**Background**

A regional education authority buys teaching equipment by tender for its secondary schools. It wants a programmable quadcopter kit that pupils bolt together themselves, then fly by radio and from their own code. Lessons take place in school halls, and beginners will fly it. This is a middle-priced product: damage must be cheap to repair, but the craft must fly well enough to teach with.

**Goals**

- Carry a 200 g load under the craft.
- Fly for 15 minutes on one charge.
- Weigh 800 g ready to fly without load. Hall rules cap take-off mass at 1,000 g.
- Find its place from markers on the floor and measure its height, even past a hung load 50 mm across and 45 mm deep.
- Show programmable coloured light to all sides.
- Keep the blades off walls and furniture in bumps at 1.5 m/s.
- Take a 100 mm drop onto its feet, fully loaded, without bending.

**Constraints**

- 1,000 kits a year.
- Stored size within 400 x 400 x 200 mm.
- Pupils assemble it with hand tools and without soldering. They must be able to replace any damaged part in class.
- It runs on the schools' 14.8 V four-cell lithium polymer packs and chargers.
- It carries a Raspberry Pi 4 (85 x 56 mm, holes on 58 x 49 mm), with network and USB sockets reachable on the built craft.
- It must later accept a gripper driven by a 9 g micro servo: body 23 x 12 mm, lug holes 28 mm apart.
- Use is indoors and dry.
- The maker is a sheet-cutting and light assembly shop. It does not cut carbon-fibre laminate, and at this volume it can pay for only a few simple moulds.

**Design reasoning**

**What the brief asks in numbers**

With its load the craft weighs about 1.12 kg (mass under decision 8). Hover then takes 1.12 x 9.81 / 4 = 2.7 N a rotor. Steering and gusts call for at least twice that. The worst lift on an arm is a 9 N burst. A 100 mm drop stopped evenly in 10 mm of flex is about 10 g, or 27 N a foot.

**1. Four 127 mm rotors, 165.4 mm apart**

The discs clear each other by 38 mm, and the guarded craft measures 355 mm. Propellers of 152 mm would fit a 380 mm guard and cut hover power by about a sixth. They would leave 13 mm between discs, need a larger guard and still fly under 11 minutes, so I keep the smaller ones.

Each has a bought 2306 motor of 2,300 rpm/V. That gives 0.0042 N m an ampere, so 0.10 N m at 25 A, against about 0.037 N m in loaded hover. I expect 7.4 N of thrust at 25 A. Four give 29.6 / (1.12 x 9.81) = 2.7 times the loaded weight. The rotor's pull goes through a washer and clip into the lower bearing. Two rotors have left-hand threads, so drag tightens every propeller nut.

**2. A flat arm with a fin on edge**

A 1.5 mm aluminium arm, taken as 15 mm wide, has I = 4.2 mm⁴ and would bend 2.7 mm under 9 N. A fin 13 mm deep standing under it has I = 275 mm⁴. A flat arm would need 6 mm of thickness to match. That adds about 30 g an arm, against about 8 g for the fin.

The fin hooks up through the arm beyond the motor. Its tabs enter two decks 15 mm apart, so it needs no screws of its own there.

Arms and fins are 7075-T6, which yields near 500 MPa. The two decks are 6061-T6, which is soft enough for the centre deck's pressed-in nuts. The centre deck is 2 mm thick. Springy legs can double the shock of a 100 mm drop, and at 1.5 mm the deck would then see about 300 MPa, against the 275 at which it yields. At 2 mm it sees 300 x 1.5 / 2 = 225 MPa at most, for 7 g more. The other metal plates stay at 1.5 mm: sheet of 2 mm would add a third to their 79 g, on a craft that is already heavy.

**3. Feet under the fins**

Two 2 mm polycarbonate legs grip each fin with bolts 90 and 129 mm from the centre. The foot stands at 107 mm, between them. At 27 N a foot the fin sees 27 x 55 = 1,500 N mm at the deck's edge, or 50 MPa in its 11 mm depth. A silicone disc between the leg tips stands 1.3 mm proud as a pad.

**4. A guard from one curve**

Each tier alternates four lobes round the motors with four hollows between them. A radius of 90.8 mm and a span of 66.3° give each half lobe and each hollow the same chord, so one arc serves everywhere. Each craft has 16 plain arcs and 8 with a spoke to the arm tips. The band clears the blade tips by about 22 mm.

A one-piece ring would need a 355 mm tool, and one crack would scrap all of it. Nylon posts 40 mm long hold the tiers above and below the blades.

**5. Battery on top, computer below**

The flight stack sits between them on the centre deck. Board, spacers, small deck, foam and case rise 35.1 mm. The battery strap hangs 1.5 mm under its deck, so 40 mm posts leave 3.4 mm.

The computer hangs upside down with its sockets toward the tail. Battery and computer share one deck shape, which saves a die.

**6. Sensors ahead of the load**

The rangefinder sits 37.5 mm ahead of the middle, 12.5 mm clear of a 50 mm load. Its 27° cone spreads 47.4 x tan 13.5° = 11.4 mm by the load's lower edge. Under the middle it would see only the load.

**7. Power that cannot be crossed**

- Every XT30 plug carries battery voltage, so none can enter a wrong rail.
- Computer, flight controller and lights have separate 5 V converters. The lights draw 4.3 A at full white from a 6 A converter.
- Speed controllers limit at 30 A each. The total of about 123 A is within the main plug's 130 A for ten seconds, after which the flight controller throttles back.
- There is no switch; the main plug is the disconnect.
- Speed controllers are tied on the arms with plugs to the motors. Receiver leads pass the centre deck through a grommet.
- To fly, the battery lies with its leads aft, so that the plugs stay on the centre line, clear of the blades.

**8. Mass and flight time pull apart**

| Group | g |
|---|---|
| Battery | 230 |
| Motors, propellers | 164 |
| Clear plates | 141 |
| Posts, screws, strap, plugs | 136 |
| Metal plates | 107 |
| Electronics, lights | 139 |
| Total before wires | 917 |

Ideal hover power is 77 W. At 45% overall efficiency, plus 10 W for electronics with the lights off, that is about 180 W. The pack holds 34 Wh, of which 27 are usable: 9 minutes. Fifteen would need a pack about 150 g heavier, before counting the extra power to lift it. I draw the lighter pack, but the 15 minutes stay open until the buyer says whether lessons could swap packs.

**Making, at 1,000 kits a year**

- Arms, fins and metal decks: laser-cut and anodised black. Slots are 1.7 mm for 1.5 mm tabs. The pressed nuts' holes are cut small and reamed to 4.2 mm.
- Clear 2 mm plates: polycarbonate on steel-rule dies. There are 24,000 arcs a year, and a die leaves no browned edge. No hole or slot is narrower than the sheet is thick.
- Light hoop: a 0.75 mm polycarbonate strip, laser-cut and bent hot. A tongue hooks into a keyhole to close it.
- Centre and deck posts: hexagon bar, cut and tapped.
- Foot discs and battery pad: silicone sheet, also on steel-rule dies, as is the foam tape under the flight controller.
- Power and flight boards: 1.6 mm FR4, with holes on the standard 30.5 mm square.
- Flight controller case: two ABS mouldings. All ports open to the parting line, so the moulds need no slides.
- Bought: motors, propellers, speed controllers, battery, computer, sensors, lights, the other posts and fasteners.
- The works solders all leads and presses in the nuts.

**Assembly**

1. Bolt the arms to the centre deck; add the centre posts.
2. Hook in the fins and close them with the clamp deck.
3. Fit motors, speed controllers and flight stack.
4. Add the tall posts, then hang the computer deck and the sensor deck.
5. Set the light ring in place and bolt on the legs, whose notches hold it.
6. Build the guard and bolt its spokes under the arm tips.
7. Fit battery deck and battery, test the motors, unplug the battery, and fit the propellers last.

For service, a dip in each leg lets the motor screws out with the leg in place.

**Check against the brief**

- 200 g load: met for thrust and strength. In a 36 N burst it pulls 2 x 36 / 11 = 6.5 N, which bends the lowest deck's 33 x 2 mm section at 6.5 x 66 / 4 / 22 = 5 MPa; polycarbonate yields near 60. Under the 1,000 g cap only 83 g remain, less the wires: missed.
- 800 g: missed, at 917 g before wires. Motors and plates must lose 117 g, plus the wires and the additions below; how has to be worked out.
- 15 minutes: missed, at about 9 with the lights off, and under 7 with full load. A bigger pack puts that weight back: could the buyer's lessons swap packs?
- Size: met, 355 x 355 and about 170 mm high over the raised battery plug. The longer legs below make that 210 mm, so it is then met only with the battery out, at about 165 mm.
- Height past the load: to be tested. A centred load clears the rangefinder's cone by only about 1 mm. The lowest deck stands 15 mm off the floor, so a deeper load needs a stand for launch and landing. The legs must be 40 mm longer (45 - 15, plus 10 of flex), with the battery out for storage. Their free length then grows from 66 to 106 mm, and at 2 mm thick they would buckle at (66 / 106)² = 0.39 times the load that they bear now. Their thickness and weight have to be worked out, and a drop with the deep load must show that they don't buckle or let it strike.
- Floor markers: downward camera fitted; to be tested.
- Lights: 72 LEDs shine to all sides, but their control isn't assured. They ask for a signal of 0.7 x 5 = 3.5 V and the computer gives 3.3, so a level shifter must go into the data lead.
- Bumps at 1.5 m/s: missed at corners, to be tested on flats. The guard keeps off flat surfaces, but fingers or the corner of a table can pass between its tiers and reach the blades. A mesh must enclose each rotor and come off for changing propellers; its openings, stiffness, weight and lost lift have to be worked out.
- 100 mm drop: missed with the 45 mm deep load, which strikes the floor before the feet do. With a load up to 15 - 10 = 5 mm deep it is to be tested. The 27 N a foot assumes an even stop over 10 mm. Springy legs can double the peak, which the centre deck bears at 225 MPa against 275.
- Assembly and repair in class: met. Parts come off by screw, hook, plug, tie or tape; soldered or pressed ones are swapped with their module.
- Computer and sockets: met, on 58 x 49 mm holes, with the sockets open aft 14 mm below the light ring.
- Schools' packs: met only for packs like the one drawn: 34 x 106 x 27 mm, 103 A, XT60 and XH plugs, and leads that leave the end lengthwise. Missed for other leads. Which packs and chargers do the schools have? Leads from the side would push the plugs into a rear propeller. A strap on the battery deck must hold all leads and plugs above the blades; its place and the lead lengths have to be tried together.
- Gripper servo: to be tested. Its window and bolt slots are there, but the sensor cables cross above them and must be led round the servo.
- Price and cheap repair: not costed; kit and spares have to be priced before release.
- Vibration: I estimate the arms' lowest mode at 80 to 90 Hz, below hover speed near 170 Hz. The rotors run up through it, so the first sample needs a run-up test.

To the buyer: the model that follows doesn't show these changes yet. All must be in before release: mesh and strap for safety, longer legs for landing, less weight for the hall cap, a level shifter for the lights.

design.py (build123d, millimetres) builds the pieces and their assembly, and ends with product, the parts list, where each made piece names the folder of its shop programs. Its other words: bodies: what moves as one, the first standing still; joins: how the copies of a body hold; joints: a tree, each at 0 in the pose drawn; cables: drawn only; order: each copy with the way it comes from, and how far; show: about six seconds of the product at work; carries: the load of its use; yearly: how many are made in a year; spec: the ratings, loads, sizes and flows of such a product; drives: what moves each axis; tools: tool points with their payload; balances: it walks, flies, swims or balances. Part 1 of 3:

FILE: design.py
"""Educational programmable quadcopter kit: a 234 mm X-frame of flat plates in a two-tier guard. The nose is toward +y."""
import math

from build123d import *


# ---- Plates and levels
PLATE = 2.0  # every polycarbonate plate
FRAME = 1.5
CENTRE_DECK = 2.0  # thicker than the rest of the frame, for hard landings
M3_HOLE, M25_HOLE, M2_HOLE = 3.2, 2.7, 2.2
TAB_SLOT = FRAME + 0.2  # takes a stiffener on edge
CORNER = 1.1  # the stiffener's inside corners
RELIEF = 2.6  # length of a corner relief beside a tab
DECK_Z = 77.0  # underside of the centre deck
ARM_Z = DECK_Z + CENTRE_DECK
MOTOR_Z = ARM_Z + FRAME
CENTRE_POST, DECK_POST, GUARD_POST, COMPUTER_POST, GRIPPER_POST = 15.0, 40.0, 40.0, 30.0, 28.0
POST_AF, POST_THREAD = 5.0, 8.0
CLAMP_Z = DECK_Z - CENTRE_POST - FRAME
BATTERY_DECK_Z = ARM_Z + DECK_POST
COMPUTER_DECK_Z = DECK_Z - COMPUTER_POST - PLATE
GRIPPER_DECK_Z = COMPUTER_DECK_Z - GRIPPER_POST - PLATE

# ---- Frame; along an arm, x runs out from the centre of the craft
ARM_ANGLES = (45, 135, 225, 315)  # front right, front left, rear left, rear right
MOTOR_XY = 82.7
MOTOR_R = MOTOR_XY * math.sqrt(2)
ROOT_BOLTS = [(47.0, 11.0), (47.0, -11.0)]
TIP_BOLT = 168.0
DECK_REACH, DECK_LOBE, DECK_WAIST, DECK_WAIST_HALF = 52.0, 16.0, 30.0, 11.0
CLAMP_DECK = 41.0
CABLE_HOLE, GROMMET_BORE, GROMMET_D, GROMMET_LIP = 12.0, 9.0, 14.0, 1.2
UPPER_TAB, LOWER_TAB = (28.0, 36.0), (10.0, 18.0)
HOOK_HEEL, HOOK_NECK, HOOK_TIP, HOOK_SLOT_START = 139.0, 152.0, 162.0, 136.0
CENTRE_POSTS = [(0.0, 16.0), (0.0, -16.0)]
DECK_POSTS = [(-24.5, -17.0), (24.5, -17.0), (17.5, 30.5), (-17.5, 30.5)]
EARS = [(x, y) for x in (-33.0, 33.0) for y in (-31.0, 31.0)]
STACK = 30.5  # standard flight-stack hole square
STACK_HOLES = [(i * STACK / 2, j * STACK / 2) for i in (-1, 1) for j in (-1, 1)]
ARM_EDGE = [(40, 8, 2), (44, 15.2, 3.5), (51.5, 15.2, 3.5), (54, 10, 3), (67, 9.5, 40), (86, 6.5, 40), (101, 7.5, 20), (111, 13.5, 14), (123, 13.5, 14), (143, 7, 40), (173.5, 5.3, 5.2)]

# ---- Legs and light ring
LEG_BOLTS, LEG_BOLT_Z = (90.0, 129.0), 72.5  # the outer bolt stands clear of the motor's screws
LEG_EAR, LEG_DIP = 4.7, 74.0  # the dip lets those screws out with the leg in place
LEG_FACE = FRAME / 2 + PLATE  # a leg's outer face, from the arm's middle
FOOT_R, FOOT_D, LEG_TIP_D = 107.0, 12.0, 9.4
HOOP_R, HOOP_T, HOOP_Z, HOOP_H = 79.25, 0.75, 52.0, 12.0
HOOP_STEP, HOOP_FLAT, HOOP_LAP = 0.48, 0.8, 12  # its second half is wider by a step, and laps the first by so many degrees
TONGUE_NECK, TONGUE_HEAD, TONGUE_L, HEAD_L, LOCK_PLAY = 4.0, 7.0, 0.4, 2.5, 0.4  # the hooked lock
KEYHOLE_NECK_L, KEYHOLE_MOUTH_L = 3.5, 2.5
STRIP_L, STRIP_T, LED, LED_T, LEDS = 500.0, 1.2, 5.0, 1.6, 72  # WS2812B strip, 144 LEDs a metre, IP65

# ---- Guard
GUARD_R, GUARD_BAND, ARC_SPAN = 90.8, 8.0, 66.33  # at this span one arc serves lobes and hollows alike
SPOKE_END, SPOKE_FILLET, FORK_W = 144.0, 8.0, FRAME + 0.5

# ---- Motor, size 2306, bought whole and balanced; z from the face that sits on the arm
MOTOR_D = 28.2
MOTOR_HOLES = [(8.0, 45), (9.5, 135), (8.0, 225), (9.5, 315)]  # radius, angle: the standard 16 x 19 cross, M3
BASE_FOOT_D, BASE_H, BASE_RIM_Z, BASE_CONE_H = 26.2, 4.4, 3.2, 3.6
BASE_WINDOW_R, BASE_WINDOW_W, BASE_WINDOW_SPAN = 9.5, 5.0, 20
LEAD_GAP_R, LEAD_GAP_W, SCALLOP_R, SCALLOP_D = 11.5, 8.0, 15.6, 7.0
SEAT_D, TUBE_D, TUBE_TOP, TUBE_BORE = 12.6, 11.0, 12.8, 8.0
BEARING_BORE, BEARING_D, BEARING_W = 4.0, 9.0, 4.0  # 684 ZZ
BEARING_SEAT, JOURNAL = BEARING_D - 0.012, BEARING_BORE - 0.006  # N7 and g5: the rotor slides out once its clip is off
STATOR_D, STATOR_H, STATOR_Z, STATOR_TEETH, TOOTH_W, YOKE_D = 23.0, 6.0, 6.3, 12, 1.9, 13.4
COIL_RISE = 1.3
AIR_GAP, POLES, MAGNET_SPAN, MAGNET_H = 0.25, 14, 21, 6.5
RING_BORE, RING_Z, RING_H = 26.4, 5.0, 8.4
GLUE_PLAY = 0.04
SPIGOT_H, BELL_BORE, BELL_CEILING = 1.0, 24.6, 15.6
BELL_Z = RING_Z + RING_H
BELL_SILL, BELL_EDGE, BELL_CROWN, BELL_TOP, BELL_BOSS_D = 14.2, 17.6, 18.3, 19.5, 11.6
BELL_SPOKES, SPOKE_W, WINDOW_CORNER = 10, 2.0, 1.6
COMB_H, COMB_SPAN = 1.5, 4.4  # the bell's teeth, which space the magnets
SERRATIONS, SERRATION = 12, 0.4  # grooves in the propeller's seat
HUB_BORE, HUB_PRESS, SHAFT_BORE = 5.5, 0.01, 2.0
SHAFT_END, SHAFT_TOP, NECK_D, COLLAR_D, COLLAR_H, PROP_THREAD, THREAD_Z = -2.0, 34.2, 5.2, 7.0, 1.0, 5.0, 25.0
SHIM_T, CLIP_T, CLIP_GROOVE_D, CLIP_GROOVE_W = 0.3, 0.6, 3.2, 0.65  # DIN 6799 3.2
CHAMFER = 0.3

# ---- Propeller, 5 x 4.6 inch, three blades, bought in both hands
HUB_D, HUB_H, HUB_DRAFT, PROP_BORE, BLADES = 13.0, 7.0, 1.0, 5.05, 3
HUB_CORE_R, HUB_CORE_D, HUB_CORE_H = 4.5, 1.8, 5.3
TRAILING_EDGE, CAMBER = 0.25, 0.05
AEROFOIL = {0: 0, 0.03: 0.47, 0.12: 0.84, 0.3: 1, 0.6: 0.78, 1: 0}  # share of the chord: share of the thickness
# radius, leading edge, trailing edge, height of the leading edge, drop to the trailing edge, thickness
BLADE_ROWS = [(5, 3.4, -3.4, 5.5, 3.7, 2.0), (11, 5.8, -5.4, 6.5, 5.7, 1.9), (21, 8.0, -6.0, 6.9, 6.4, 1.7), (34, 9.0, -5.2, 6.9, 6.3, 1.5), (48, 7.7, -4.8, 6.7, 4.8, 1.2),
              (57, 5.9, -4.6, 6.4, 3.4, 0.95), (61.5, 3.8, -4.4, 6.0, 2.5, 0.75), (63.4, 0.4, -3.4, 5.1, 1.1, 0.5)]
PROP_NUT_H = 6.0
ROTOR_ANGLES = (177, -5, -11, 202)  # where each rotor's first blade points
ROTOR_HANDS = (1, -1, 1, -1)  # 1 turns anticlockwise, seen from above

# ---- Flight stack
PCB, BOARD_CORNER = 1.6, 2.5
LOW_SPACER, HIGH_SPACER, SPACER_D = 6.0, 6.0, 6.0  # at these heights the 20 mm stack screws pass right through their nuts
PRESS_NUT_HOLE = 4.2  # takes an M3 press nut
FOAM_T, FOAM_W, FOAM_L, PAD_CORNER = 4.0, 24.0, 34.0, 3.0  # the case floats 2.3 over the stack's screw heads and 3.4 under the strap
POWER_W, POWER_TAIL, POWER_NOSE = 42.0, -21.0, 26.0
POWER_Z = ARM_Z + LOW_SPACER
POWER_TOP = POWER_Z + PCB
SMALL_DECK, SMALL_DECK_CORNER = 43.0, 7.0
SMALL_DECK_Z = POWER_TOP + HIGH_SPACER
CASE_Z = SMALL_DECK_Z + PLATE + FOAM_T
CASE, CASE_CORNER, CASE_WALL, CASE_DRAFT, TRAY_H, COVER_H = 40.0, 3.5, 1.5, 1.0, 6.0, 9.5
FLIGHT_BOARD = 36.0
CASE_PILOT, CASE_SCREW_SEAT, CASE_SCREW = 1.9, 2.8, 9.5
# the cover's ports: the way that each faces, its place along that wall, width, height
PORTS = {"motors": (270, -4.5, 11.0, 5.6), "radio": (270, 7.0, 7.6, 5.0), "power": (90, 0.0, 7.6, 5.0), "serial": (180, 0.0, 9.0, 5.0), "usb": (0, 0.0, 12.0, 6.0)}
TRAY_PORT = (*PORTS["usb"][:3], 3.5)  # the tray's share of that port, which passes the 10.6 x 8.5 body of a USB Micro-B plug
VENTS, VENT_W, VENT_H = (-4.0, 0.0, 4.0), 2.4, 2.2
PORT_FLARE, VENT_DRAFT = 0.35, 4.0  # the mould's halves shut on the sides of ports and vents, which lean over 3 degrees
OUTLET_X, OUTLET_Y = 13.9, 6.6  # the middle between an outlet's pins
QUARTERS = [(1, 1), (-1, 1), (-1, -1), (1, -1)]  # side and end, in the order of the arms
OUTLETS = [(i * OUTLET_X, j * OUTLET_Y, 90 - 90 * i) for i, j in QUARTERS]  # place, and the way that it faces
LIGHT_OUTLET = (-4.5, 18.9, 90)
BATTERY_PAD_HOLE, OUTLET_PAD_HOLE, ANCHOR_HOLE = 4.0, 2.0, 1.0
BATTERY_PADS = [(-5.0, -15.5), (5.0, -15.5)]  # this and the next two: plus first
COMPUTER_PADS = [(13.5, 22.5), (16.7, 22.5)]
FLIGHT_PADS = [(-13.0, 22.5), (-15.5, 22.5), (-18.0, 22.5)]
ESC_R, ESC_L, ESC_W, ESC_H, TIE_R = 41.0, 23.0, 13.0, 5.0, 57.0

# ---- Plugs; NOSE is how deep one enters
XT30_W, XT30_H, XT30_BODY, XT30_PLUG, XT30_NOSE, XT30_PINS = 10.2, 5.2, 4.05, 11.0, 6.0, (-2.5, 2.5)  # Amass XT30
XT30_SETBACK, XT30_ANCHOR, XT30_ANCHORS, PIN_TAIL = 4.0, 5.0, (-5.5, 5.5), 1.2  # Amass XT30PW-F: body and anchor legs, ahead of its pins
MR30_W, MR30_BODY, MR30_PLUG, MR30_NOSE, MR30_PINS = 11.8, 4.0, 10.0, 5.0, (-3.5, 0.0, 3.5)  # Amass MR30
XT60_W, XT60_H, XT60_MALE, XT60_FEMALE, XT60_NOSE, XT60_PINS = 15.6, 8.2, 16.0, 9.0, 7.5, (-3.6, 3.6)  # Amass XT60
LEAD_D, SLEEVE_D, SLEEVE_L, SLEEVE_BACK = 4.3, 5.2, 7.0, 7.8  # 12 AWG silicone wire, and the shrink sleeves on its joints
DATA_W, DATA_H, DATA_BODY, DATA_PLUG, DATA_NOSE, DATA_PINS = 6.4, 4.0, 4.0, 10.0, 5.0, (-1.25, 1.25)  # keyed two-pole pair at 2.5
GH_W, GH_H, GH_DEPTH = 6.2, 2.6, 3.0  # JST GH, four poles
PIN_GRIP = 0.03  # the split pins spring into their sockets
BALANCE_PINS = (-5.0, -2.5, 0.0, 2.5, 5.0)  # JST XH

# ---- Battery
PAD_T, PAD_SQUEEZE, PAD_W, PAD_L = 3.0, 0.3, 41.0, 56.0
BATTERY_W, BATTERY_L, BATTERY_H = 34.0, 106.0, 27.0
BATTERY_Z = BATTERY_DECK_Z + PLATE + PAD_T - PAD_SQUEEZE  # the strap draws it into the pad
BATTERY_LEAD, LEAD_EXIT_X, LEAD_EXIT_Z, LEAD_BEND = 120.0, 13.0, 22.0, 14.5  # the leads leave the pack's end face lengthwise
STRAP_X, STRAP_Y, STRAP_W = 19.0, -2.5, 20.0
STRAP_HOOKS, HOOK_PITCH = 6, 1.6

# ---- Computer and sensors
PI_W, PI_L, PI_T, PI_FRONT, PI_SPACER = 56.0, 85.0, 1.4, 30.0, 6.0  # Raspberry Pi 4
PI_CHIPS = [(x, y) for x in (-16, -8, 0, 8, 16) for y in (-46, -30, -12, 6)]  # the small parts on its back
PI_HOLES = [(x, y) for x in (-24.5, 24.5) for y in (-31.5, 26.5)]  # its 58 x 49 pattern
PI_Z = COMPUTER_DECK_Z - PI_SPACER - PI_T
PI_PORTS_Y = PI_FRONT - PI_L - 2.5
ETHERNET_X, USB_X, HEADER_X, HEADER_Y = -17.75, (1.0, 19.0), -24.5, -2.5
PIN, PIN_PITCH, HEADER_H, HEADER_BASE, HEADER_ROWS = 0.64, 2.54, 8.5, 2.5, 20  # standard pin header
SHROUD_WALL, SHROUD_FLOOR, SHROUD_H, SHROUD_PLAY, KEY_W = 1.0, 0.6, 6.5, 0.2, 4.0  # its shroud and the plug's key
CAMERA_Y, LENS_Y, CAMERA_SPACER = 53.0, 6.25, 4.0
CAMERA_HOLES = [(x, y) for x in (-10.5, 10.5) for y in (-LENS_Y, LENS_Y)]  # the camera module's 21 x 12.5 pattern
CAMERA_Z = GRIPPER_DECK_Z + 2 * PLATE + CAMERA_SPACER
RANGER_W, RANGER_L, RANGER_T, RANGER_WINDOW = 20.0, 15.0, 1.6, 7.0
RANGER_AT = -15.5  # on the camera's deck, where its 27 degree cone passes a load 50 across and 45 deep
RANGER_HOLES = [(-7.0, 0.0), (7.0, 0.0)]
SERVO_Y, SERVO_LUGS, SERVO_SLOT = 17.0, 28.0, 3.0  # a 9 g micro servo for the optional gripper: its M2 lug bolts lie in slots open to its window
LOAD_HOLES, LOAD_STRAP_X = [(-8.0, 0.0), (8.0, 0.0)], 16.0  # the payload is bolted or strapped under the middle
CONVERTER_R, CONVERTER_Z = 62.5, 69.5  # the light strip's own converter
RECEIVER_R, RECEIVER_Z = 61.0, 70.5

BASED = (Align.CENTER, Align.CENTER, Align.MIN)
HUNG = (Align.CENTER, Align.CENTER, Align.MAX)


# ---------------------------------------------------------------- sketch helpers
def polar(r, angle):
    return r * math.cos(math.radians(angle)), r * math.sin(math.radians(angle))


def turned(point, angle):
    (c, s), (x, y) = polar(1, angle), point[:2]
    return (x * c - y * s, x * s + y * c, *point[2:])


def outline(corners):
    """A face through corners (x, y) or (x, y, radius)."""
    points, bends = [Vector(*c[:2]) for c in corners], []
    for k, corner in enumerate(corners):
        here, radius = points[k], corner[2] if len(corner) > 2 else 0
        back, on = (points[k - 1] - here).normalized(), (points[(k + 1) % len(points)] - here).normalized()
        half = math.radians(back.get_angle(on)) / 2
        run = radius / math.tan(half)
        crown = here + (back + on).normalized() * (radius / math.sin(half) - radius) if radius else None
        bends.append((here + back * run, crown, here + on * run))
    edges = []
    for (start, crown, end), following in zip(bends, bends[1:] + bends[:1]):
        if crown is not None:
            edges.append(Edge.make_three_point_arc(start, crown, end))
        edges.append(Edge.make_line(end, following[0]))
    face = Face(Wire(edges))
    return face if face.normal_at().Z > 0 else -face


def both_sides(corners):
    """The corners of a right half, and their mirror image."""
    return corners + [(-x, *rest) for x, *rest in reversed(corners)]


def turned_part(profile):
    """A solid of revolution about z from (radius, z) corners."""
    with BuildPart() as part:
        with BuildSketch(Plane.XZ):
            add(outline(profile))
        revolve(axis=Axis.Z)
    return part.part


def tab_slot(tab):
    """Middle and length of the round-ended slot that takes a tab."""
    return sum(tab) / 2, tab[1] - tab[0] + TAB_SLOT


# ---------------------------------------------------------------- frame plates
def make_centre_deck():
    lobe = [(DECK_REACH, -DECK_LOBE, 4), (DECK_REACH, DECK_LOBE, 4), turned((DECK_WAIST_HALF, DECK_WAIST, 10), -45), turned((-DECK_WAIST_HALF, DECK_WAIST, 10), -45)]
    middle, length = tab_slot(UPPER_TAB)
    with BuildPart() as deck:
        with BuildSketch():
            add(outline([turned(corner, a) for a in ARM_ANGLES for corner in lobe]))
            with PolarLocations(middle, 4, ARM_ANGLES[0]):
                SlotOverall(length, TAB_SLOT, mode=Mode.SUBTRACT)
            Circle(CABLE_HOLE / 2, mode=Mode.SUBTRACT)
        extrude(amount=CENTRE_DECK)
        with Locations(*[turned(bolt, a) for a in ARM_ANGLES for bolt in ROOT_BOLTS], *CENTRE_POSTS, *DECK_POSTS):
            Hole(M3_HOLE / 2)
        with Locations(*STACK_HOLES):
            Hole(PRESS_NUT_HOLE / 2)
    return deck.part


def make_clamp_deck():
    middle, length = tab_slot(LOWER_TAB)
    with BuildPart() as deck:
        with BuildSketch():
            RectangleRounded(CLAMP_DECK, CLAMP_DECK, 9)
            with PolarLocations(middle, 4, ARM_ANGLES[0]):
                SlotOverall(length, TAB_SLOT, mode=Mode.SUBTRACT)
        extrude(amount=FRAME)
        with Locations(*CENTRE_POSTS):
            Hole(M3_HOLE / 2)
    return deck.part


def make_arm():
    middle, length = tab_slot((HOOK_SLOT_START, HOOK_NECK))
    (near, _), (far, _) = MOTOR_HOLES[:2]
    with BuildPart() as arm:
        with BuildSketch():
            add(outline([(x, -y, r) for x, y, r in ARM_EDGE] + ARM_EDGE[::-1]))
            with Locations((middle, 0)):
                SlotOverall(length, TAB_SLOT, mode=Mode.SUBTRACT)
            with Locations((MOTOR_R, 0)):
                Circle(4, mode=Mode.SUBTRACT)  # clears the shaft's clip
                with PolarLocations((near + far) / 2, 4, MOTOR_HOLES[0][1]):
                    SlotCenterToCenter(far - near, M3_HOLE, mode=Mode.SUBTRACT)
        extrude(amount=FRAME)
        with Locations(*ROOT_BOLTS, (TIP_BOLT, 0)):
            Hole(M3_HOLE / 2)
    return arm.part


def make_stiffener():
    """Stands on edge under an arm; y is the height above the arm's underside."""
    top, foot, keeper = -CENTRE_DECK, -CENTRE_DECK - CENTRE_POST, HOOP_Z + HOOP_H + 0.4 - ARM_Z
    (low_a, low_b), (up_a, up_b), c = LOWER_TAB, UPPER_TAB, CORNER
    lower_tab = [(low_a - RELIEF, foot), (low_a - RELIEF, foot + 1.2, c), (low_a, foot + 1.2, c), (low_a, foot - FRAME, 0.5),
                 (low_b, foot - FRAME, 0.5), (low_b, foot + 1.2, c), (low_b + RELIEF, foot + 1.2, c), (low_b + RELIEF, foot)]
    belly = [(27, foot, 4), (33, -13, 8), (66, -13, 20), (73, keeper, 10), (85, keeper, 30), (100, -13, 60), (146, -12.5, 8), (HOOK_NECK, -6, 3)]
    hook = [(HOOK_NECK, FRAME + 1.2, c), (HOOK_TIP - 4, FRAME + 1.2, c), (HOOK_TIP - 4, FRAME), (HOOK_TIP, FRAME, 0.5), (HOOK_TIP, 5.3, 2), (143.5, 8, 6), (HOOK_HEEL, 4.5, 3), (HOOK_HEEL, 0, c)]
    shaft_notch = [(MOTOR_R + 5, 0), (MOTOR_R + 5, -1.5, c), (MOTOR_R - 5, -1.5, c), (MOTOR_R - 5, 0)]
    upper_tab = [(up_b + RELIEF, top), (up_b + RELIEF, top - 1.2, c), (up_b, top - 1.2, c), (up_b, 0, 0.5), (up_a, 0, 0.5), (up_a, top - 2.8, c), (17.5, top - 2.8, c), (17.5, top)]
    grommet_notch = [(GROMMET_D / 2 + 1.5, top), (GROMMET_D / 2 + 1.5, top - 1.6, c), (4, top - 1.6, 0.5)]
    with BuildPart() as stiffener:
        with BuildSketch():
            add(outline([(4, foot, 0.5), *lower_tab, *belly, *hook, *shaft_notch, (TIE_R + 4, 0, 0.5), (TIE_R + 4, top, c), *upper_tab, *grommet_notch]))
        extrude(amount=FRAME)
        with Locations(*[(r, LEG_BOLT_Z - ARM_Z) for r in LEG_BOLTS]):
            Hole(M3_HOLE / 2)
    return stiffener.part


# ---------------------------------------------------------------- clear plates
def make_leg():
    """y is the height above the floor."""
    inner, outer, top = HOOP_R + HOOP_STEP / 2, HOOP_R + HOOP_STEP + HOOP_T + STRIP_T + LED_T + 0.4, ARM_Z - 0.3
    bolt, crown = LEG_BOLTS[1], LEG_BOLT_Z + LEG_EAR
    foot = (FOOT_R, FOOT_D / 2)
    toe, heel = (Vector(*foot) + Vector(*polar(LEG_TIP_D / 2, a)) for a in (-26, 187))
    with BuildPart() as leg:
        with BuildSketch():
            add(outline([(toe.X, toe.Y), (124.5, 34, 110), (128.5, 63, 10), (bolt + LEG_EAR, 69, 5), (bolt + LEG_EAR, crown, 4.5), (bolt - 3.2, crown, 3), (bolt - 5.2, LEG_DIP, 1.5),
                         (109.5, LEG_DIP, 1), (109.5, top, 1), (outer, top, 3), (outer, HOOP_Z), (inner, HOOP_Z), (inner, 62, 1), (72, 62, 2), (71, 52, 8), (88, 40, 40), (100, 25, 30), (heel.X, heel.Y)]))
            with Locations(foot):
                Circle(LEG_TIP_D / 2)
            add(outline([(92, 65, 3), (92, 51, 5), (102, 39, 30), (106.5, 28.5, 2), (112, 28.5, 2), (118, 48, 60), (119.5, 65, 3)]), mode=Mode.SUBTRACT)
        extrude(amount=PLATE)
        with Locations(foot, *[(r, LEG_BOLT_Z) for r in LEG_BOLTS]):
            Hole(M3_HOLE / 2)
    return leg.part


def guard_band():
    """One arc of the guard, about the origin from angle 0."""
    with BuildSketch() as band:
        SlotArc(Edge.make_circle(GUARD_R, start_angle=0, end_angle=ARC_SPAN), GUARD_BAND)
    return band.sketch


def make_plain_arc():
    with BuildPart() as arc:
        extrude(guard_band(), amount=PLATE, dir=(0, 0, 1))
        with Locations((GUARD_R, 0), polar(GUARD_R, ARC_SPAN)):
            Hole(M3_HOLE / 2)
    return arc.part


def make_mounting_arc():
    """A plain arc with a spoke, whose forked end straddles the stiffener."""
    end, half, fork = SPOKE_END - MOTOR_R, GUARD_BAND / 2, HOOK_NECK + 0.5 - MOTOR_R
    with BuildPart() as arc:
        with BuildSketch() as plan:
            add(guard_band())
            add(outline([(end, -half, 0.8), (GUARD_R, -half), (GUARD_R, half), (end, half, 0.8), (end, FORK_W / 2), (fork, FORK_W / 2), (fork, -FORK_W / 2), (end, -FORK_W / 2)]))
            fillet(plan.vertices().sort_by_distance((GUARD_R - half, half))[0], SPOKE_FILLET)
        extrude(amount=PLATE)
        with Locations((GUARD_R, 0), polar(GUARD_R, ARC_SPAN), (TIP_BOLT - MOTOR_R, 0)):
            Hole(M3_HOLE / 2)
    return arc.part


def ear(side):
    """Corners round the rear (-1) or front (1) ear of a lower or upper deck, in rising y."""
    x, y = EARS[-1]
    return [(x + 4.2, side * y - 4.2, 4), (x + 4.2, side * y + 4.2, 4)]


def make_mounting_deck():
    """Carries the battery on top of the craft, and the computer beneath it."""
    edge = [(7, -54, 8), (29, -35.2, 3), *ear(-1), (29, -23, 6), (29, 23, 6), *ear(1), (28, 35.2, 3), (25, 46, 2), (19.5, 46, 2), (13, 35, 10)]
    with BuildPart() as deck:
        with BuildSketch():
            add(outline(both_sides(edge)))
            with Locations((-STRAP_X, STRAP_Y), (STRAP_X, STRAP_Y)):
                RectangleRounded(3, STRAP_W + 2, 0.9, mode=Mode.SUBTRACT)
            with Locations(*[(0, y) for y in (-22, -15, 17, 24)]):
                SlotOverall(22, 2.5, mode=Mode.SUBTRACT)
        extrude(amount=PLATE)
        spare = [(i * x, y) for i in (-1, 1) for x, y in ((24.5, -9.5), (24.5, -24), (24.5, 14), (6, -6), (6, 6), (15.5, 23.5))]
        small = [(0, -9.5), (0, 9.5), (-12.5, -8), (12.5, -8)]
        for d, places in ((M3_HOLE, EARS + DECK_POSTS + spare), (M25_HOLE, PI_HOLES), (M2_HOLE, small), (4, [(0, 0)]), (5, [(-17.5, -36.5), (17.5, -36.5)]), (12, [(0, -44)])):
            with Locations(*places):
                Hole(d / 2)
    return deck.part


def make_gripper_deck():
    nose = CAMERA_Y + SMALL_DECK / 2
    edge = [(12, -25, 30), (29, -35.2, 5), *ear(-1), (29, -23, 6), (29, -1, 6), (41.5, 14, 3), (37.5, 19.5, 1.5), (29, 13, 1), (29, 23, 6), *ear(1),
            (SMALL_DECK / 2, 39, 6), (SMALL_DECK / 2, nose, SMALL_DECK_CORNER)]
    with BuildPart() as deck:
        with BuildSketch():
            add(outline(both_sides(edge)))
            window = [(RANGER_W / 2, RANGER_AT - 4.5, 2), (RANGER_W / 2, -10, 1), (13.5, -10, 2), (13.5, 14, 4)]
            with Locations((0, CAMERA_Y)):
                add(outline(both_sides(window)), mode=Mode.SUBTRACT)  # for rangefinder and camera
            with Locations((0, SERVO_Y)):
                RectangleRounded(23.5, 12.5, 1, mode=Mode.SUBTRACT)
                SlotCenterToCenter(SERVO_LUGS, SERVO_SLOT, mode=Mode.SUBTRACT)
            with Locations((-LOAD_STRAP_X, 0), (LOAD_STRAP_X, 0)):
                RectangleRounded(3, STRAP_W + 2, 0.9, mode=Mode.SUBTRACT)
        extrude(amount=PLATE)
        with Locations(*EARS, *[(x, y + CAMERA_Y) for x, y in STACK_HOLES], *LOAD_HOLES):
            Hole(M3_HOLE / 2)
    return deck.part


def make_small_deck():
    """Carries the flight controller in the stack, and camera and rangefinder at the nose."""
    with BuildPart() as deck:
        with BuildSketch():
            RectangleRounded(SMALL_DECK, SMALL_DECK, SMALL_DECK_CORNER)
        extrude(amount=PLATE)
        for d, places in ((M3_HOLE, STACK_HOLES), (M2_HOLE, CAMERA_HOLES + [(x, y + RANGER_AT) for x, y in RANGER_HOLES]), (14.6, [(0, LENS_Y)]), (RANGER_WINDOW, [(0, RANGER_AT)])):
            with Locations(*places):
                Hole(d / 2)
    return deck.part


def hoop_half(angle):
    """Centre and inside radius of the hoop at an angle from its inner end; past 180 degrees lies the wider half."""
    side = 1 if angle > 180 else -1
    return Vector(side * HOOP_STEP / 2, -side * HOOP_FLAT / 2), HOOP_R + HOOP_STEP * (side > 0)


def on_hoop(angle, out=0.0):
    """A place at that angle, so far out from the hoop's inside; its x points outward."""
    centre, radius = hoop_half(angle)
    return Pos(centre) * Rot(0, 0, angle) * Pos(radius + out, 0)


def hoop_band(start, inside, outside):
    """The plan of a layer that follows the hoop from the angle start to the end of its lap."""
    end = 360 + HOOP_LAP
    with BuildSketch() as band:
        with BuildLine():
            for out in (inside, outside):
                at = lambda angle: on_hoop(angle, out).position
                across = at(180) - Vector(0, HOOP_FLAT)
                ThreePointArc(at(start), at(100), at(180))
                Line(at(180), across)
                ThreePointArc(across, at(280), at(end))
            for angle in (start, end):
                Line(on_hoop(angle, inside).position, on_hoop(angle, outside).position)
        make_face()
    return band.sketch


def keyhole_angle():
    """Where the tongue bears on the inner end of the hoop."""
    back = (on_hoop(360 + HOOP_LAP) * Pos(-HOOP_T, HOOP_FLAT - LOCK_PLAY / 2)).position - hoop_half(0)[0]
    return math.degrees(math.atan2(back.Y, back.X))


def keyhole():
    """Corners of the lock's opening: across the strip, and along it from where the tongue bears."""
    neck, mouth = (TONGUE_NECK + LOCK_PLAY) / 2, (TONGUE_HEAD + LOCK_PLAY) / 2
    return both_sides([(neck, 0, 0.3), (neck, KEYHOLE_NECK_L), (mouth, KEYHOLE_NECK_L, 0.3), (mouth, KEYHOLE_NECK_L + KEYHOLE_MOUTH_L, 0.3)])


def make_light_hoop():
    """A strip formed hot into a ring. Its ends lap; the outer one has a headed tongue, which hooks into a keyhole in the inner one."""
    end, t = Plane(on_hoop(360 + HOOP_LAP)), HOOP_T
    with BuildPart() as hoop:
        extrude(hoop_band(0, 0, t), amount=HOOP_H, dir=(0, 0, 1))
        with BuildSketch(Plane(on_hoop(keyhole_angle()) * Pos(0, 0, HOOP_H / 2) * Rot(0, 90, 0))):
            add(outline(keyhole()))
        extrude(amount=t + 0.02, both=True, mode=Mode.SUBTRACT)
        with BuildSketch(end.offset((HOOP_H - TONGUE_NECK) / 2)):
            add(outline([(0, 0), (t, 0), (t, HOOP_FLAT + 2 * t, 2 * t), (-t - TONGUE_L, HOOP_FLAT + 2 * t), (-t - TONGUE_L, HOOP_FLAT + t), (0, HOOP_FLAT + t, t)]))
        extrude(amount=TONGUE_NECK)
        with Locations(end.location * Pos(-t - TONGUE_L - HEAD_L / 2, HOOP_FLAT + 1.5 * t, HOOP_H / 2)):
            Box(HEAD_L, t, TONGUE_HEAD)
    return hoop.part


# ---------------------------------------------------------------- soft pieces
def make_foot_damper():
    with BuildPart() as damper:
        Cylinder(FOOT_D / 2, FRAME, align=BASED)
        Hole(M3_HOLE / 2)
    return damper.part


def make_battery_pad():
    with BuildPart() as pad:
        with BuildSketch():
            RectangleRounded(PAD_W, PAD_L, PAD_CORNER)
            with Locations((-PAD_W / 2, 0), (PAD_W / 2, 0)):
                RectangleRounded(PAD_W - BATTERY_W, STRAP_W + 0.4, 0.5, mode=Mode.SUBTRACT)  # the strap keeps it in place
        extrude(amount=PAD_T)
    return pad.part


def make_foam_pad():
    with BuildPart() as pad:
        with BuildSketch():
            RectangleRounded(FOAM_W, FOAM_L, PAD_CORNER)
        extrude(amount=FOAM_T)
    return pad.part


# ---------------------------------------------------------------- posts
def standoff(length, d=3.0, af=POST_AF, depth=None, stud=0.0):
    """A hexagon post on z = 0, tapped at both ends, or with a stud on top."""
    with BuildPart() as post:
        with BuildSketch():
            RegularPolygon(af / 2, 6, major_radius=False)
        extrude(amount=length)
        Cylinder(d / 2, depth or length, align=BASED, mode=Mode.SUBTRACT)
        with Locations((0, 0, length)):
            if stud:
                Cylinder(d / 2, stud, align=BASED)
            elif depth:
                Cylinder(d / 2, depth, align=HUNG, mode=Mode.SUBTRACT)
    return post.part


def make_deck_post():
    with BuildPart() as post:
        add(standoff(DECK_POST, depth=POST_THREAD))
        with Locations(Location((0, 0, 0)), Location((0, 0, DECK_POST), (180, 0, 0))):
            Cylinder(1.25, POST_THREAD + 1.5, align=BASED, mode=Mode.SUBTRACT)  # tap drill
    return post.part


def make_centre_post():
    return standoff(CENTRE_POST)


# ---------------------------------------------------------------- motor
def make_motor_base():
    r, seat, tube, c = MOTOR_D / 2, BEARING_SEAT / 2, TUBE_D / 2, CHAMFER
    with BuildPart() as base:
        add(turned_part([(seat + c, 0), (BASE_FOOT_D / 2, 0), (r, BASE_CONE_H), (r, BASE_H), (SEAT_D / 2, BASE_H), (SEAT_D / 2, STATOR_Z), (tube, STATOR_Z), (tube, TUBE_TOP - c), (tube - c, TUBE_TOP),
                         (seat + c, TUBE_TOP), (seat, TUBE_TOP - c), (seat, TUBE_TOP - BEARING_W), (TUBE_BORE / 2, TUBE_TOP - BEARING_W), (TUBE_BORE / 2, BEARING_W), (seat, BEARING_W), (seat, c)]))
        with BuildSketch():  # cooling windows
            with PolarLocations(0, 4):
                SlotArc(Edge.make_circle(BASE_WINDOW_R, start_angle=-BASE_WINDOW_SPAN / 2, end_angle=BASE_WINDOW_SPAN / 2), BASE_WINDOW_W)
        extrude(amount=BASE_H, dir=(0, 0, 1), mode=Mode.SUBTRACT)
        with BuildSketch():  # lead gaps and scallops under the rim, which leave eight ribs
            with PolarLocations(LEAD_GAP_R + LEAD_GAP_W / 2, 4):
                SlotCenterToCenter(LEAD_GAP_W, LEAD_GAP_W)
            with PolarLocations(SCALLOP_R, 4, 45):
                Circle(SCALLOP_D / 2)
        extrude(amount=BASE_RIM_Z, mode=Mode.SUBTRACT)
        with Locations(*[polar(*hole) for hole in MOTOR_HOLES]):
            Cylinder(1.5, BASE_H, align=BASED, mode=Mode.SUBTRACT)  # M3
    return base.part


def bell_window():
    """Corners of the opening between two spokes, which lies along x."""
    half = 180 / BELL_SPOKES
    apex = SPOKE_W / 2 / math.sin(math.radians(half))
    x, y = polar(MOTOR_D / 2, half)
    return [(apex, 0, WINDOW_CORNER), (apex + x, -y), (apex + x, y)]


def make_motor_bell():
    r, spigot, boss, bore, c = MOTOR_D / 2, (RING_BORE - GLUE_PLAY) / 2, BELL_BOSS_D / 2, HUB_BORE / 2, CHAMFER
    with BuildPart() as tooth:
        with BuildSketch(Plane.XZ):
            with Locations((BELL_BORE / 2, BELL_Z - SPIGOT_H - COMB_H)):
                Rectangle(spigot - c - BELL_BORE / 2, COMB_H, align=Align.MIN)
        revolve(axis=Axis.Z, revolution_arc=COMB_SPAN)
    with BuildPart() as bell:
        add(turned_part([(BELL_BORE / 2, BELL_Z - SPIGOT_H), (spigot - c, BELL_Z - SPIGOT_H), (spigot, BELL_Z - SPIGOT_H + c), (spigot, BELL_Z), (r, BELL_Z), (r, BELL_EDGE - 0.6), (r - 0.8, BELL_EDGE),
                         (boss, BELL_CROWN), (boss, BELL_TOP), (bore, BELL_TOP), (bore, BELL_CEILING + c), (bore + c, BELL_CEILING), (BELL_BORE / 2, BELL_CEILING)]))
        with BuildSketch(Plane.XY.offset(BELL_SILL)):
            with PolarLocations(0, BELL_SPOKES):
                add(outline(bell_window()))
        extrude(amount=BELL_TOP - BELL_SILL, mode=Mode.SUBTRACT)
        with PolarLocations(0, POLES, (MAGNET_SPAN + 360 / POLES - COMB_SPAN) / 2):
            add(tooth.part)
        with Locations((0, 0, BELL_TOP)):
            with PolarLocations((bore + boss + 1) / 2, SERRATIONS):
                Box(boss - bore, SERRATION, SERRATION, rotation=(45, 0, 0), mode=Mode.SUBTRACT)
    return bell.part


def make_magnet_ring():
    with BuildPart() as ring:
        Cylinder(MOTOR_D / 2, RING_H, align=BASED)
        Hole(RING_BORE / 2)
    return ring.part


def make_motor_shaft():
    journal, seat, thread, groove, c = JOURNAL / 2, (HUB_BORE + HUB_PRESS) / 2, PROP_THREAD / 2, CLIP_GROOVE_D / 2, CHAMFER
    collar, seat_end = BELL_CEILING - COLLAR_H, BELL_TOP - 0.2
    return turned_part([(SHAFT_BORE / 2, SHAFT_END), (journal - c, SHAFT_END), (journal, SHAFT_END + c), (journal, -SHIM_T - CLIP_GROOVE_W), (groove, -SHIM_T - CLIP_GROOVE_W), (groove, -SHIM_T), (journal, -SHIM_T),
                        (journal, TUBE_TOP), (NECK_D / 2, TUBE_TOP), (NECK_D / 2, collar), (COLLAR_D / 2, collar), (COLLAR_D / 2, BELL_CEILING), (seat, BELL_CEILING), (seat, seat_end - c), (thread, seat_end),
                        (thread, SHAFT_TOP - 0.5), (thread - 0.5, SHAFT_TOP), (SHAFT_BORE / 2, SHAFT_TOP)])


def make_stator_core():
    r = STATOR_D / 2
    with BuildPart() as core:
        with BuildSketch():
            Circle(r)
            Circle(r - 0.8, mode=Mode.SUBTRACT)
            with PolarLocations(r, STATOR_TEETH, 180 / STATOR_TEETH):
                Rectangle(2.4, 1.4, mode=Mode.SUBTRACT)  # slot mouths
            with PolarLocations((r + TUBE_D / 2) / 2, STATOR_TEETH):
                Rectangle(r - TUBE_D / 2 - 1, TOOTH_W)
            Circle(YOKE_D / 2)
            Circle((TUBE_D + GLUE_PLAY) / 2, mode=Mode.SUBTRACT)
        extrude(amount=STATOR_H)
    return core.part


def make_stator_winding():
    """Twelve coils round the teeth, and the ring of wire that links them."""
    inner, outer = YOKE_D / 2 + 0.1, STATOR_D / 2 - 1.1
    with BuildPart() as coil:
        for x, width in ((inner, 3.3), (outer, 4.9)):
            with BuildSketch(Plane.YZ.offset(x)):
                with Locations((0, STATOR_H / 2)):
                    RectangleRounded(width, STATOR_H + 2 * COIL_RISE, 1.3)
        loft()
        with Locations((outer, 0, 0)):
            Box(outer, TOOTH_W, STATOR_H, align=BASED, mode=Mode.SUBTRACT)
    with BuildPart() as winding:
        with PolarLocations(0, STATOR_TEETH):
            add(coil.part)
        add(turned_part([(inner + 0.4, -1), (inner + 1, -1), (inner + 1, -0.4), (inner + 0.4, -0.4)]))
    return winding.part


def make_magnet():
    inner, outer = STATOR_D / 2 + AIR_GAP, (RING_BORE - GLUE_PLAY) / 2
    with BuildPart() as magnet:
        with BuildSketch(Plane.XZ):
            add(outline([(inner, 0), (outer, 0), (outer, MAGNET_H), (inner, MAGNET_H)]))
        revolve(axis=Axis.Z, revolution_arc=MAGNET_SPAN)
    return magnet.part


def ring(bore, d, height):
    with BuildPart() as part:
        Cylinder(d / 2, height, align=BASED)
        Hole(bore / 2)
    return part.part


def make_bearing_inner():
    return ring(BEARING_BORE, 5.6, BEARING_W)


def make_bearing_outer():
    r, c = BEARING_D / 2, 0.15
    return turned_part([(2.95, 0), (r - c, 0), (r, c), (r, BEARING_W - c), (r - c, BEARING_W), (2.95, BEARING_W)])


def make_shim():
    return ring(BEARING_BORE + 0.05, 5.6, SHIM_T)


def make_clip():
    with BuildPart() as clip:
        with BuildSketch():
            Circle(3.5)
            Circle(CLIP_GROOVE_D / 2, mode=Mode.SUBTRACT)
            add(outline([(0, -1.35), (1, -1.35), (4, -2), (4, 2), (1, 1.35), (0, 1.35)]), mode=Mode.SUBTRACT)
        extrude(amount=CLIP_T)
    return clip.part


# ---------------------------------------------------------------- propellers
def camber_point(row, share, hand):
    """A point of a blade's mean line, a share of the chord behind its leading edge."""
    r, lead, trail, height, drop, _ = row
    return Vector(r, hand * (lead + share * (trail - lead)), height - share * drop + 4 * CAMBER * (lead - trail) * share * (1 - share))


def blade_section(row, hand):
    """An aerofoil with a round nose and a thin trailing edge."""
    chord = camber_point(row, 1, hand) - camber_point(row, 0, hand)
    up = Vector(-hand, 0, 0).cross(chord).normalized()
    upper, lower = ([camber_point(row, s, hand) + up * side * (f * (row[5] - s * TRAILING_EDGE) + s * TRAILING_EDGE) / 2 for s, f in AEROFOIL.items()] for side in (1, -1))
    roots = [math.sqrt(s) for s in AEROFOIL]
    skin = Edge.make_spline(upper[::-1] + lower[1:], parameters=[1 - r for r in roots[::-1]] + [1 + r for r in roots[1:]])
    return Face(Wire([skin, Edge.make_line(lower[-1], upper[-1])]))


def propeller(hand):
    lean = HUB_H * math.tan(math.radians(HUB_DRAFT))
    with BuildPart() as blade:
        loft([blade_section(row, hand) for row in BLADE_ROWS])
    with BuildPart() as prop:
        Cone(HUB_D / 2, HUB_D / 2 - lean, HUB_H, align=BASED, rotation=(0, 0, 60))
        with PolarLocations(0, BLADES):
            add(blade.part)
        Cone(PROP_BORE / 2 + 0.6 * lean, PROP_BORE / 2, HUB_H, align=BASED, mode=Mode.SUBTRACT)
        with PolarLocations(HUB_CORE_R, 2 * BLADES, 30):
            Cone(HUB_CORE_D / 2, HUB_CORE_D / 2 - 0.1, HUB_CORE_H, align=BASED, mode=Mode.SUBTRACT)
    return prop.part


def make_propeller_ccw():
    return propeller(1)


def make_propeller_cw():
    return propeller(-1)


def make_prop_nut():
    with BuildPart() as nut:
        with BuildSketch():
            RegularPolygon(4, 6, major_radius=False)
        extrude(amount=PROP_NUT_H - 1.4)
        add(turned_part([(0, 0), (5.7, 0), (5.7, 0.6), (3.9, 1.4), (3.9, PROP_NUT_H, 1), (0, PROP_NUT_H)]))
        Hole(PROP_THREAD / 2)
    return nut.part


# ---------------------------------------------------------------- boards and the flight controller's case
def stack_board(width, tail, nose):
    with BuildPart() as board:
        with BuildSketch():
            with Locations((0, (tail + nose) / 2)):
                RectangleRounded(width, nose - tail, BOARD_CORNER)
        extrude(amount=PCB)
        with Locations(*STACK_HOLES):
            Hole(M3_HOLE / 2)
    return board.part


def outlet_holes(outlet):
    """The plus and the minus pin of an outlet, and its two anchor legs."""
    x, y, angle = outlet
    places = [[turned((ahead, aside), angle) for aside in pair] for ahead, pair in ((0, XT30_PINS), (XT30_ANCHOR, XT30_ANCHORS))]
    return [[(x + dx, y + dy) for dx, dy in pair] for pair in places]


def make_power_board():
    with BuildPart() as board:
        add(stack_board(POWER_W, POWER_TAIL, POWER_NOSE))
        with Locations(*BATTERY_PADS):
            Hole(BATTERY_PAD_HOLE / 2)
        for pins, anchors in map(outlet_holes, [*OUTLETS, LIGHT_OUTLET]):
            with Locations(*pins):
                Hole(OUTLET_PAD_HOLE / 2)
            with Locations(*anchors):
                Hole(ANCHOR_HOLE / 2)
    return board.part


def make_flight_board():
    return stack_board(FLIGHT_BOARD, -FLIGHT_BOARD / 2, FLIGHT_BOARD / 2)


def case_block(height, inset=0.0):
    """The drafted body of a case half from its rim at z = 0; with the wall as inset, the room inside."""
    with BuildPart() as block:
        with BuildSketch():
            RectangleRounded(CASE - 2 * inset, CASE - 2 * inset, CASE_CORNER - inset)
        extrude(amount=height - inset, taper=CASE_DRAFT)
        fillet(block.edges().group_by(Axis.Z)[-1], 0.5 if inset else 1.5)
    return block.part


def port_notch(angle, along, width, height):
    """An opening in a case half's wall, from its rim; it reaches past both faces of the wall."""
    with BuildPart() as notch:
        with BuildSketch(Plane(origin=turned((CASE / 2, along, 0), angle), x_dir=turned((0, 1, 0), angle), z_dir=turned((1, 0, 0), angle))):
            add(outline(both_sides([(width / 2 + PORT_FLARE, 0), (width / 2, height, 0.6)])))
        extrude(amount=CASE_WALL + 0.6, both=True)
    return notch.part


def tray_wells():
    """The four screw wells, with their holes."""
    floor = TRAY_H - CASE_SCREW_SEAT
    well = turned_part([(0, PCB), (1.2, PCB), (1.2, floor), (2.25, floor), (2.35, TRAY_H), (0, TRAY_H)])
    return [well.moved(Location((x, y, 0))) for x, y in STACK_HOLES]


def make_case_tray():
    """Drawn rim down, as it lies in the mould. The board lies on its bosses, flush with the rim."""
    with BuildPart() as tray:
        add(case_block(TRAY_H))
        add(case_block(TRAY_H, CASE_WALL), mode=Mode.SUBTRACT)
        with Locations(*[(x, y, PCB) for x, y in STACK_HOLES]):
            Cone(3.5, 3.6, TRAY_H - PCB - 1, align=BASED)
        add(tray_wells(), mode=Mode.SUBTRACT)
        add(port_notch(*TRAY_PORT), mode=Mode.SUBTRACT)
    return tray.part


def cover_vents():
    """Three slots over the edge of the roof, toward the tail."""
    with BuildPart() as vents:
        with BuildSketch(Plane.XY.offset(COVER_H)):
            with Locations(*[(x, -CASE / 2) for x in VENTS]):
                RectangleRounded(VENT_W, 8, 0.5)
        extrude(amount=-VENT_H, taper=VENT_DRAFT)
    return vents.part


def make_case_cover():
    roof = COVER_H - CASE_WALL
    with BuildPart() as cover:
        add(case_block(COVER_H))
        add(case_block(COVER_H, CASE_WALL), mode=Mode.SUBTRACT)
        with Locations(*STACK_HOLES):
            add(turned_part([(0, 0), (2.2, 0), (2.29, roof, 0.25), (2.56, roof), (2.56, roof + 0.3), (0, roof + 0.3)]))  # screw bosses
            Cone(CASE_PILOT / 2, CASE_PILOT / 2 - 0.09, roof, align=BASED, mode=Mode.SUBTRACT)
        for opening in PORTS.values():
            add(port_notch(*opening), mode=Mode.SUBTRACT)
        add(cover_vents(), mode=Mode.SUBTRACT)
    return cover.part

# ---------------------------------------------------------------- bought: fasteners
def button_screw(d, length):
    head, height, key = {3: (5.7, 1.65, 2.0), 2.5: (4.7, 1.4, 1.5)}[d]
    with BuildPart() as screw:
        with BuildSketch(Plane.XZ):
            with BuildLine():
                Polyline((0.42 * d, height), (0, height), (0, -length), (0.38 * d, -length), (d / 2, 0.12 * d - length), (d / 2, 0), (head / 2, 0), (head / 2, 0.25))
                RadiusArc((head / 2, 0.25), (0.42 * d, height), -d)
            make_face()
        revolve(axis=Axis.Z)
        with BuildSketch(Plane.XY.offset(height)):
            RegularPolygon(key / 2, 6, major_radius=False)
        extrude(amount=-0.65 * height, mode=Mode.SUBTRACT)
    return screw.part


def pan_screw(d, length, head, height, point=0.25):
    with BuildPart() as screw:
        add(turned_part([(0, -length), (max(d / 2 - point, 0.2), -length), (d / 2, point - length), (d / 2, 0), (head / 2, 0), (head / 2, height, 0.9), (0, height)]))
        with Locations((0, 0, height)):
            Box(d, 0.5, 1, align=HUNG, mode=Mode.SUBTRACT)
            Box(0.5, d, 1, align=HUNG, mode=Mode.SUBTRACT)
    return screw.part


def hex_nut(d, af, height, collar=0.0):
    with BuildPart() as nut:
        with BuildSketch():
            RegularPolygon(af / 2, 6, major_radius=False)
        extrude(amount=height)
        if collar:
            add(turned_part([(0, 0), (af / 2 - 0.15, 0), (af / 2 - 0.15, height + collar, 0.5), (0, height + collar)]))
        Hole(d / 2)
    return nut.part


def make_press_nut():
    """Its shank is pressed into the plate under z = 0."""
    return turned_part([(1.5, -0.9), (PRESS_NUT_HOLE / 2, -0.9), (PRESS_NUT_HOLE / 2, 0), (3.15, 0), (3.15, 1.5), (1.5, 1.5)])


def make_grommet():
    """z = 0 is the underside of the plate that it lines."""
    bore, groove, lip, low, high = GROMMET_BORE / 2, CABLE_HOLE / 2, GROMMET_D / 2, -GROMMET_LIP, CENTRE_DECK + GROMMET_LIP
    return turned_part([(bore, low, 0.6), (lip, low, 0.6), (lip, 0), (groove, 0), (groove, CENTRE_DECK), (lip, CENTRE_DECK), (lip, high, 0.6), (bore, high, 0.6)])


def make_cable_tie():
    """Round an arm and its speed controller; z = 0 is the arm's top face."""
    hug = lambda t: both_sides([(9.95 + t, -FRAME - t, t), (9.95 + t, 0.4 * t, t), (ESC_W / 2 - 0.4 + t / 2, ESC_H + t, t + 0.5)])
    with BuildPart() as tie:
        with BuildSketch(Plane.YZ):
            add(outline(hug(0.8)))
            add(outline(hug(0)), mode=Mode.SUBTRACT)
        extrude(amount=1.25, both=True)
        with Locations((0, 12.2, -1.2)):
            Box(4.4, 3.4, 4)
    return tie.part


# ---------------------------------------------------------------- bought: plugs
def keyed(width, height):
    """The section of an XT plug: square at its plus end, bevelled at its minus end."""
    x, y, bevel = width / 2, height / 2, height / 3.4
    return outline([(-x, -y, 0.4), (x - bevel, -y, 0.6), (x, bevel - y, 0.6), (x, y - bevel, 0.6), (x - bevel, y, 0.6), (-x, y, 0.4)])


def socket_body(width, height, body, nose, pins, bore):
    """z runs from the back to the mouth."""
    with BuildPart() as socket:
        extrude(keyed(width, height), amount=body)
        extrude(keyed(width - 1.6, height - 1.6), amount=body + nose)
        with Locations(*[(x, 0, body + nose) for x in pins]):
            Cylinder(bore / 2, nose, align=HUNG, mode=Mode.SUBTRACT)
    return socket.part


def plug_body(width, height, length, nose, pins=(), bore=0.0):
    with BuildPart() as plug:
        extrude(keyed(width, height), amount=length)
        with BuildSketch(Plane.XY.offset(length)):
            add(keyed(width - 1.6, height - 1.6))
        extrude(amount=-nose, mode=Mode.SUBTRACT)
        if pins:
            with Locations(*[(x, 0, length - nose) for x in pins]):
                Cylinder((bore + PIN_GRIP) / 2, nose - 0.5, align=BASED)
    return plug.part


def make_board_socket():
    """The right-angle XT30: two bent pins behind its body and an anchor leg at each side, all through the board under -y."""
    foot = XT30_H / 2 + PCB + PIN_TAIL
    with BuildPart() as socket:
        add(socket_body(XT30_W, XT30_H, XT30_BODY, XT30_NOSE, XT30_PINS, 2))
        with Locations(*[(x, 0, 0) for x in XT30_PINS]):
            Box(1.8, 1.8, XT30_SETBACK + 0.9, align=HUNG)
        with BuildSketch(Plane.XZ):
            with Locations(*[(x, -XT30_SETBACK) for x in XT30_PINS]):
                Circle(0.85)
            with Locations(*[(x, XT30_ANCHOR - XT30_SETBACK) for x in XT30_ANCHORS]):
                Rectangle(0.3, 0.8)
        extrude(amount=foot)
        with Locations((0, 0, XT30_ANCHOR - XT30_SETBACK)):
            Box(2 * XT30_ANCHORS[1] + 0.3, 2, 1.8)
    return socket.part


def xt60_grips(length):
    """The ribbed finger recesses on both faces, from the plug's back."""
    with BuildPart() as grips:
        with Locations(*[(0, side * XT60_H / 2, length / 2) for side in (-1, 1)]):
            with GridLocations(2, 0, 4, 1):
                Box(1.3, 0.8, length - 3)
    return grips.part


def make_battery_plug():
    with BuildPart() as plug:
        add(socket_body(XT60_W, XT60_H, XT60_FEMALE, XT60_NOSE, XT60_PINS, 3.6))
        with Locations(*[(0, side * (XT60_H / 2 - 0.6), XT60_FEMALE) for side in (-1, 1)]):
            Box(2, 2, XT60_NOSE, rotation=(0, 0, 45), align=BASED, mode=Mode.SUBTRACT)  # the waist between its poles
        add(xt60_grips(XT60_FEMALE), mode=Mode.SUBTRACT)
    return plug.part


def make_supply_plug():
    with BuildPart() as plug:
        add(plug_body(XT60_W, XT60_H, XT60_MALE, XT60_NOSE))
        add(xt60_grips(XT60_MALE - XT60_NOSE), mode=Mode.SUBTRACT)
    return plug.part


def make_xt60_pin():
    with BuildPart() as pin:
        add(turned_part([(0, 0), (1.75, 0), (1.75, XT60_NOSE - 0.8, 0.8), (0, XT60_NOSE - 0.8)]))
        with Locations((0, 0, XT60_NOSE)):
            Box(4, 0.4, 5, align=HUNG, mode=Mode.SUBTRACT)
            Box(0.4, 4, 5, align=HUNG, mode=Mode.SUBTRACT)
    return pin.part


def make_balance_plug():
    """JST XH, five poles at 2.5; its leads enter at z = 0."""
    with BuildPart() as plug:
        Box(14, 4.1, 7.5, align=BASED)
        Box(14.8, 5.7, 1, align=BASED)
        with Locations(*[(x, 0, 7.5) for x in BALANCE_PINS]):
            Box(1.1, 1.1, 5, align=HUNG, mode=Mode.SUBTRACT)
    return plug.part


def make_lead_flag():
    """A paper flag folded round the battery's leads, which run along z."""
    with BuildPart() as flag:
        with BuildSketch():
            SlotOverall(2 * LEAD_D + 1, LEAD_D + 0.8)
            with Locations((-LEAD_D - 2.4, 0)):
                Rectangle(5, 0.6)
            SlotOverall(2 * LEAD_D + 0.2, LEAD_D, mode=Mode.SUBTRACT)
        extrude(amount=6.5, both=True)
    return flag.part


# ---------------------------------------------------------------- bought: electrics
def make_speed_controller():
    """x runs from the supply pads to the motor socket."""
    with BuildPart() as esc:
        with Locations((ESC_L / 2, 0, ESC_H / 2)):
            Box(ESC_L, ESC_W - 0.8, 1.6)
        with Locations((ESC_L / 2 + 2, 0, ESC_H / 2)):
            with GridLocations(4.6, 5, 3, 2):
                Box(3.3, 3.3, ESC_H - 0.8)  # six switches above, drivers and processor below
    return esc.part


def make_controller_sleeve():
    with BuildPart() as sleeve:
        with BuildSketch(Plane.YZ.offset(4.5)):
            with Locations((0, ESC_H / 2)):
                RectangleRounded(ESC_W, ESC_H, 1.6)
                RectangleRounded(ESC_W - 0.8, ESC_H - 0.8, 1.2, mode=Mode.SUBTRACT)
        extrude(amount=ESC_L - 4.5)
    return sleeve.part


def make_battery():
    with BuildPart() as battery:
        Box(BATTERY_W, BATTERY_L, BATTERY_H, align=BASED)
        fillet(battery.edges(), 2)
        for end in (-1, 1):  # where the shrink wrap ends
            with BuildSketch(Plane.XZ.offset(end * BATTERY_L / 2)):
                with Locations((0, BATTERY_H / 2)):
                    RectangleRounded(22, 19, 8.5)
            extrude(amount=1, both=True, mode=Mode.SUBTRACT)
    return battery.part


def make_battery_strap():
    """Passes under the deck and round the battery, and laps back over itself; z = 0 is the deck's underside."""
    inner, top = STRAP_X - 1.4, BATTERY_Z + BATTERY_H - BATTERY_DECK_Z
    with BuildPart() as strap:
        with BuildSketch(Plane.XZ):
            add(outline([(-inner - 1.5, -1.5, 1.5), (inner + 1.5, -1.5, 1.5), (inner + 1.5, 7.5), (23, 4.2, 4), (33, 3.2), (33, 4.2), (21, 8.6, 7), (21, top + 3, 8), (0, top + 5.2, 70),
                         (-23, top + 3, 8), (-23.3, 15, 5), (-inner - 1.5, 11, 3)]))
            add(outline(both_sides([(inner, 0), (inner, PLATE + 0.5), (BATTERY_W / 2, PLATE + PAD_T + 2), (BATTERY_W / 2, top, 2)])), mode=Mode.SUBTRACT)
            with Locations(*[(32.4 - k * HOOK_PITCH, PLATE + 0.3 + 0.1 * k * HOOK_PITCH) for k in range(STRAP_HOOKS)]):
                Rectangle(0.6, 1.4, align=(Align.CENTER, Align.MIN))  # rows of hooks under its free end
        extrude(amount=STRAP_W / 2, both=True)
    return strap.part


def strip_angle(run):
    """The angle on the hoop that lies so far back along the light strip from the end of the lap."""
    first, second = (hoop_half(angle)[1] + HOOP_T for angle in (0, 360))
    rest = run - math.radians(180 + HOOP_LAP) * second
    return 360 + HOOP_LAP - math.degrees(run / second) if rest < 0 else 180 - math.degrees((rest - HOOP_FLAT) / first)


def make_light_strip():
    pitch = STRIP_L / LEDS
    at = lambda run, z: on_hoop(strip_angle(run), HOOP_T + STRIP_T) * Pos(0, 0, HOOP_H / 2 + z)
    with BuildPart() as strip:
        extrude(hoop_band(strip_angle(STRIP_L), HOOP_T, HOOP_T + STRIP_T), amount=HOOP_H, dir=(0, 0, 1))
        with Locations(*[at((k + 0.5) * pitch, 0) * Pos(LED_T / 2 - 0.1, 0) for k in range(LEDS)]):
            Box(LED_T + 0.2, LED, LED)
            with Locations((LED_T / 2 + 0.1, 0)):
                Cylinder(1.9, 1, rotation=(0, 90, 0), mode=Mode.SUBTRACT)  # window
        with Locations(*[at((k + 0.5) * pitch, 4.4) for k in range(LEDS)]):
            Box(1.4, 2.4, 1.4)  # capacitors
        with Locations(*[at(k * pitch, z) * Rot(0, 90, 0) for k in range(1, LEDS) for z in (-4.4, 4.4)]):
            Cylinder(1.1, 0.5)  # solder pads
    return strip.part


def make_computer_board():
    with BuildPart() as board:
        with BuildSketch():
            with Locations((0, PI_FRONT - PI_L / 2)):
                RectangleRounded(PI_W, PI_L, 3)
        extrude(amount=PI_T)
        with Locations(*PI_HOLES):
            Hole(M25_HOLE / 2)
    return board.part
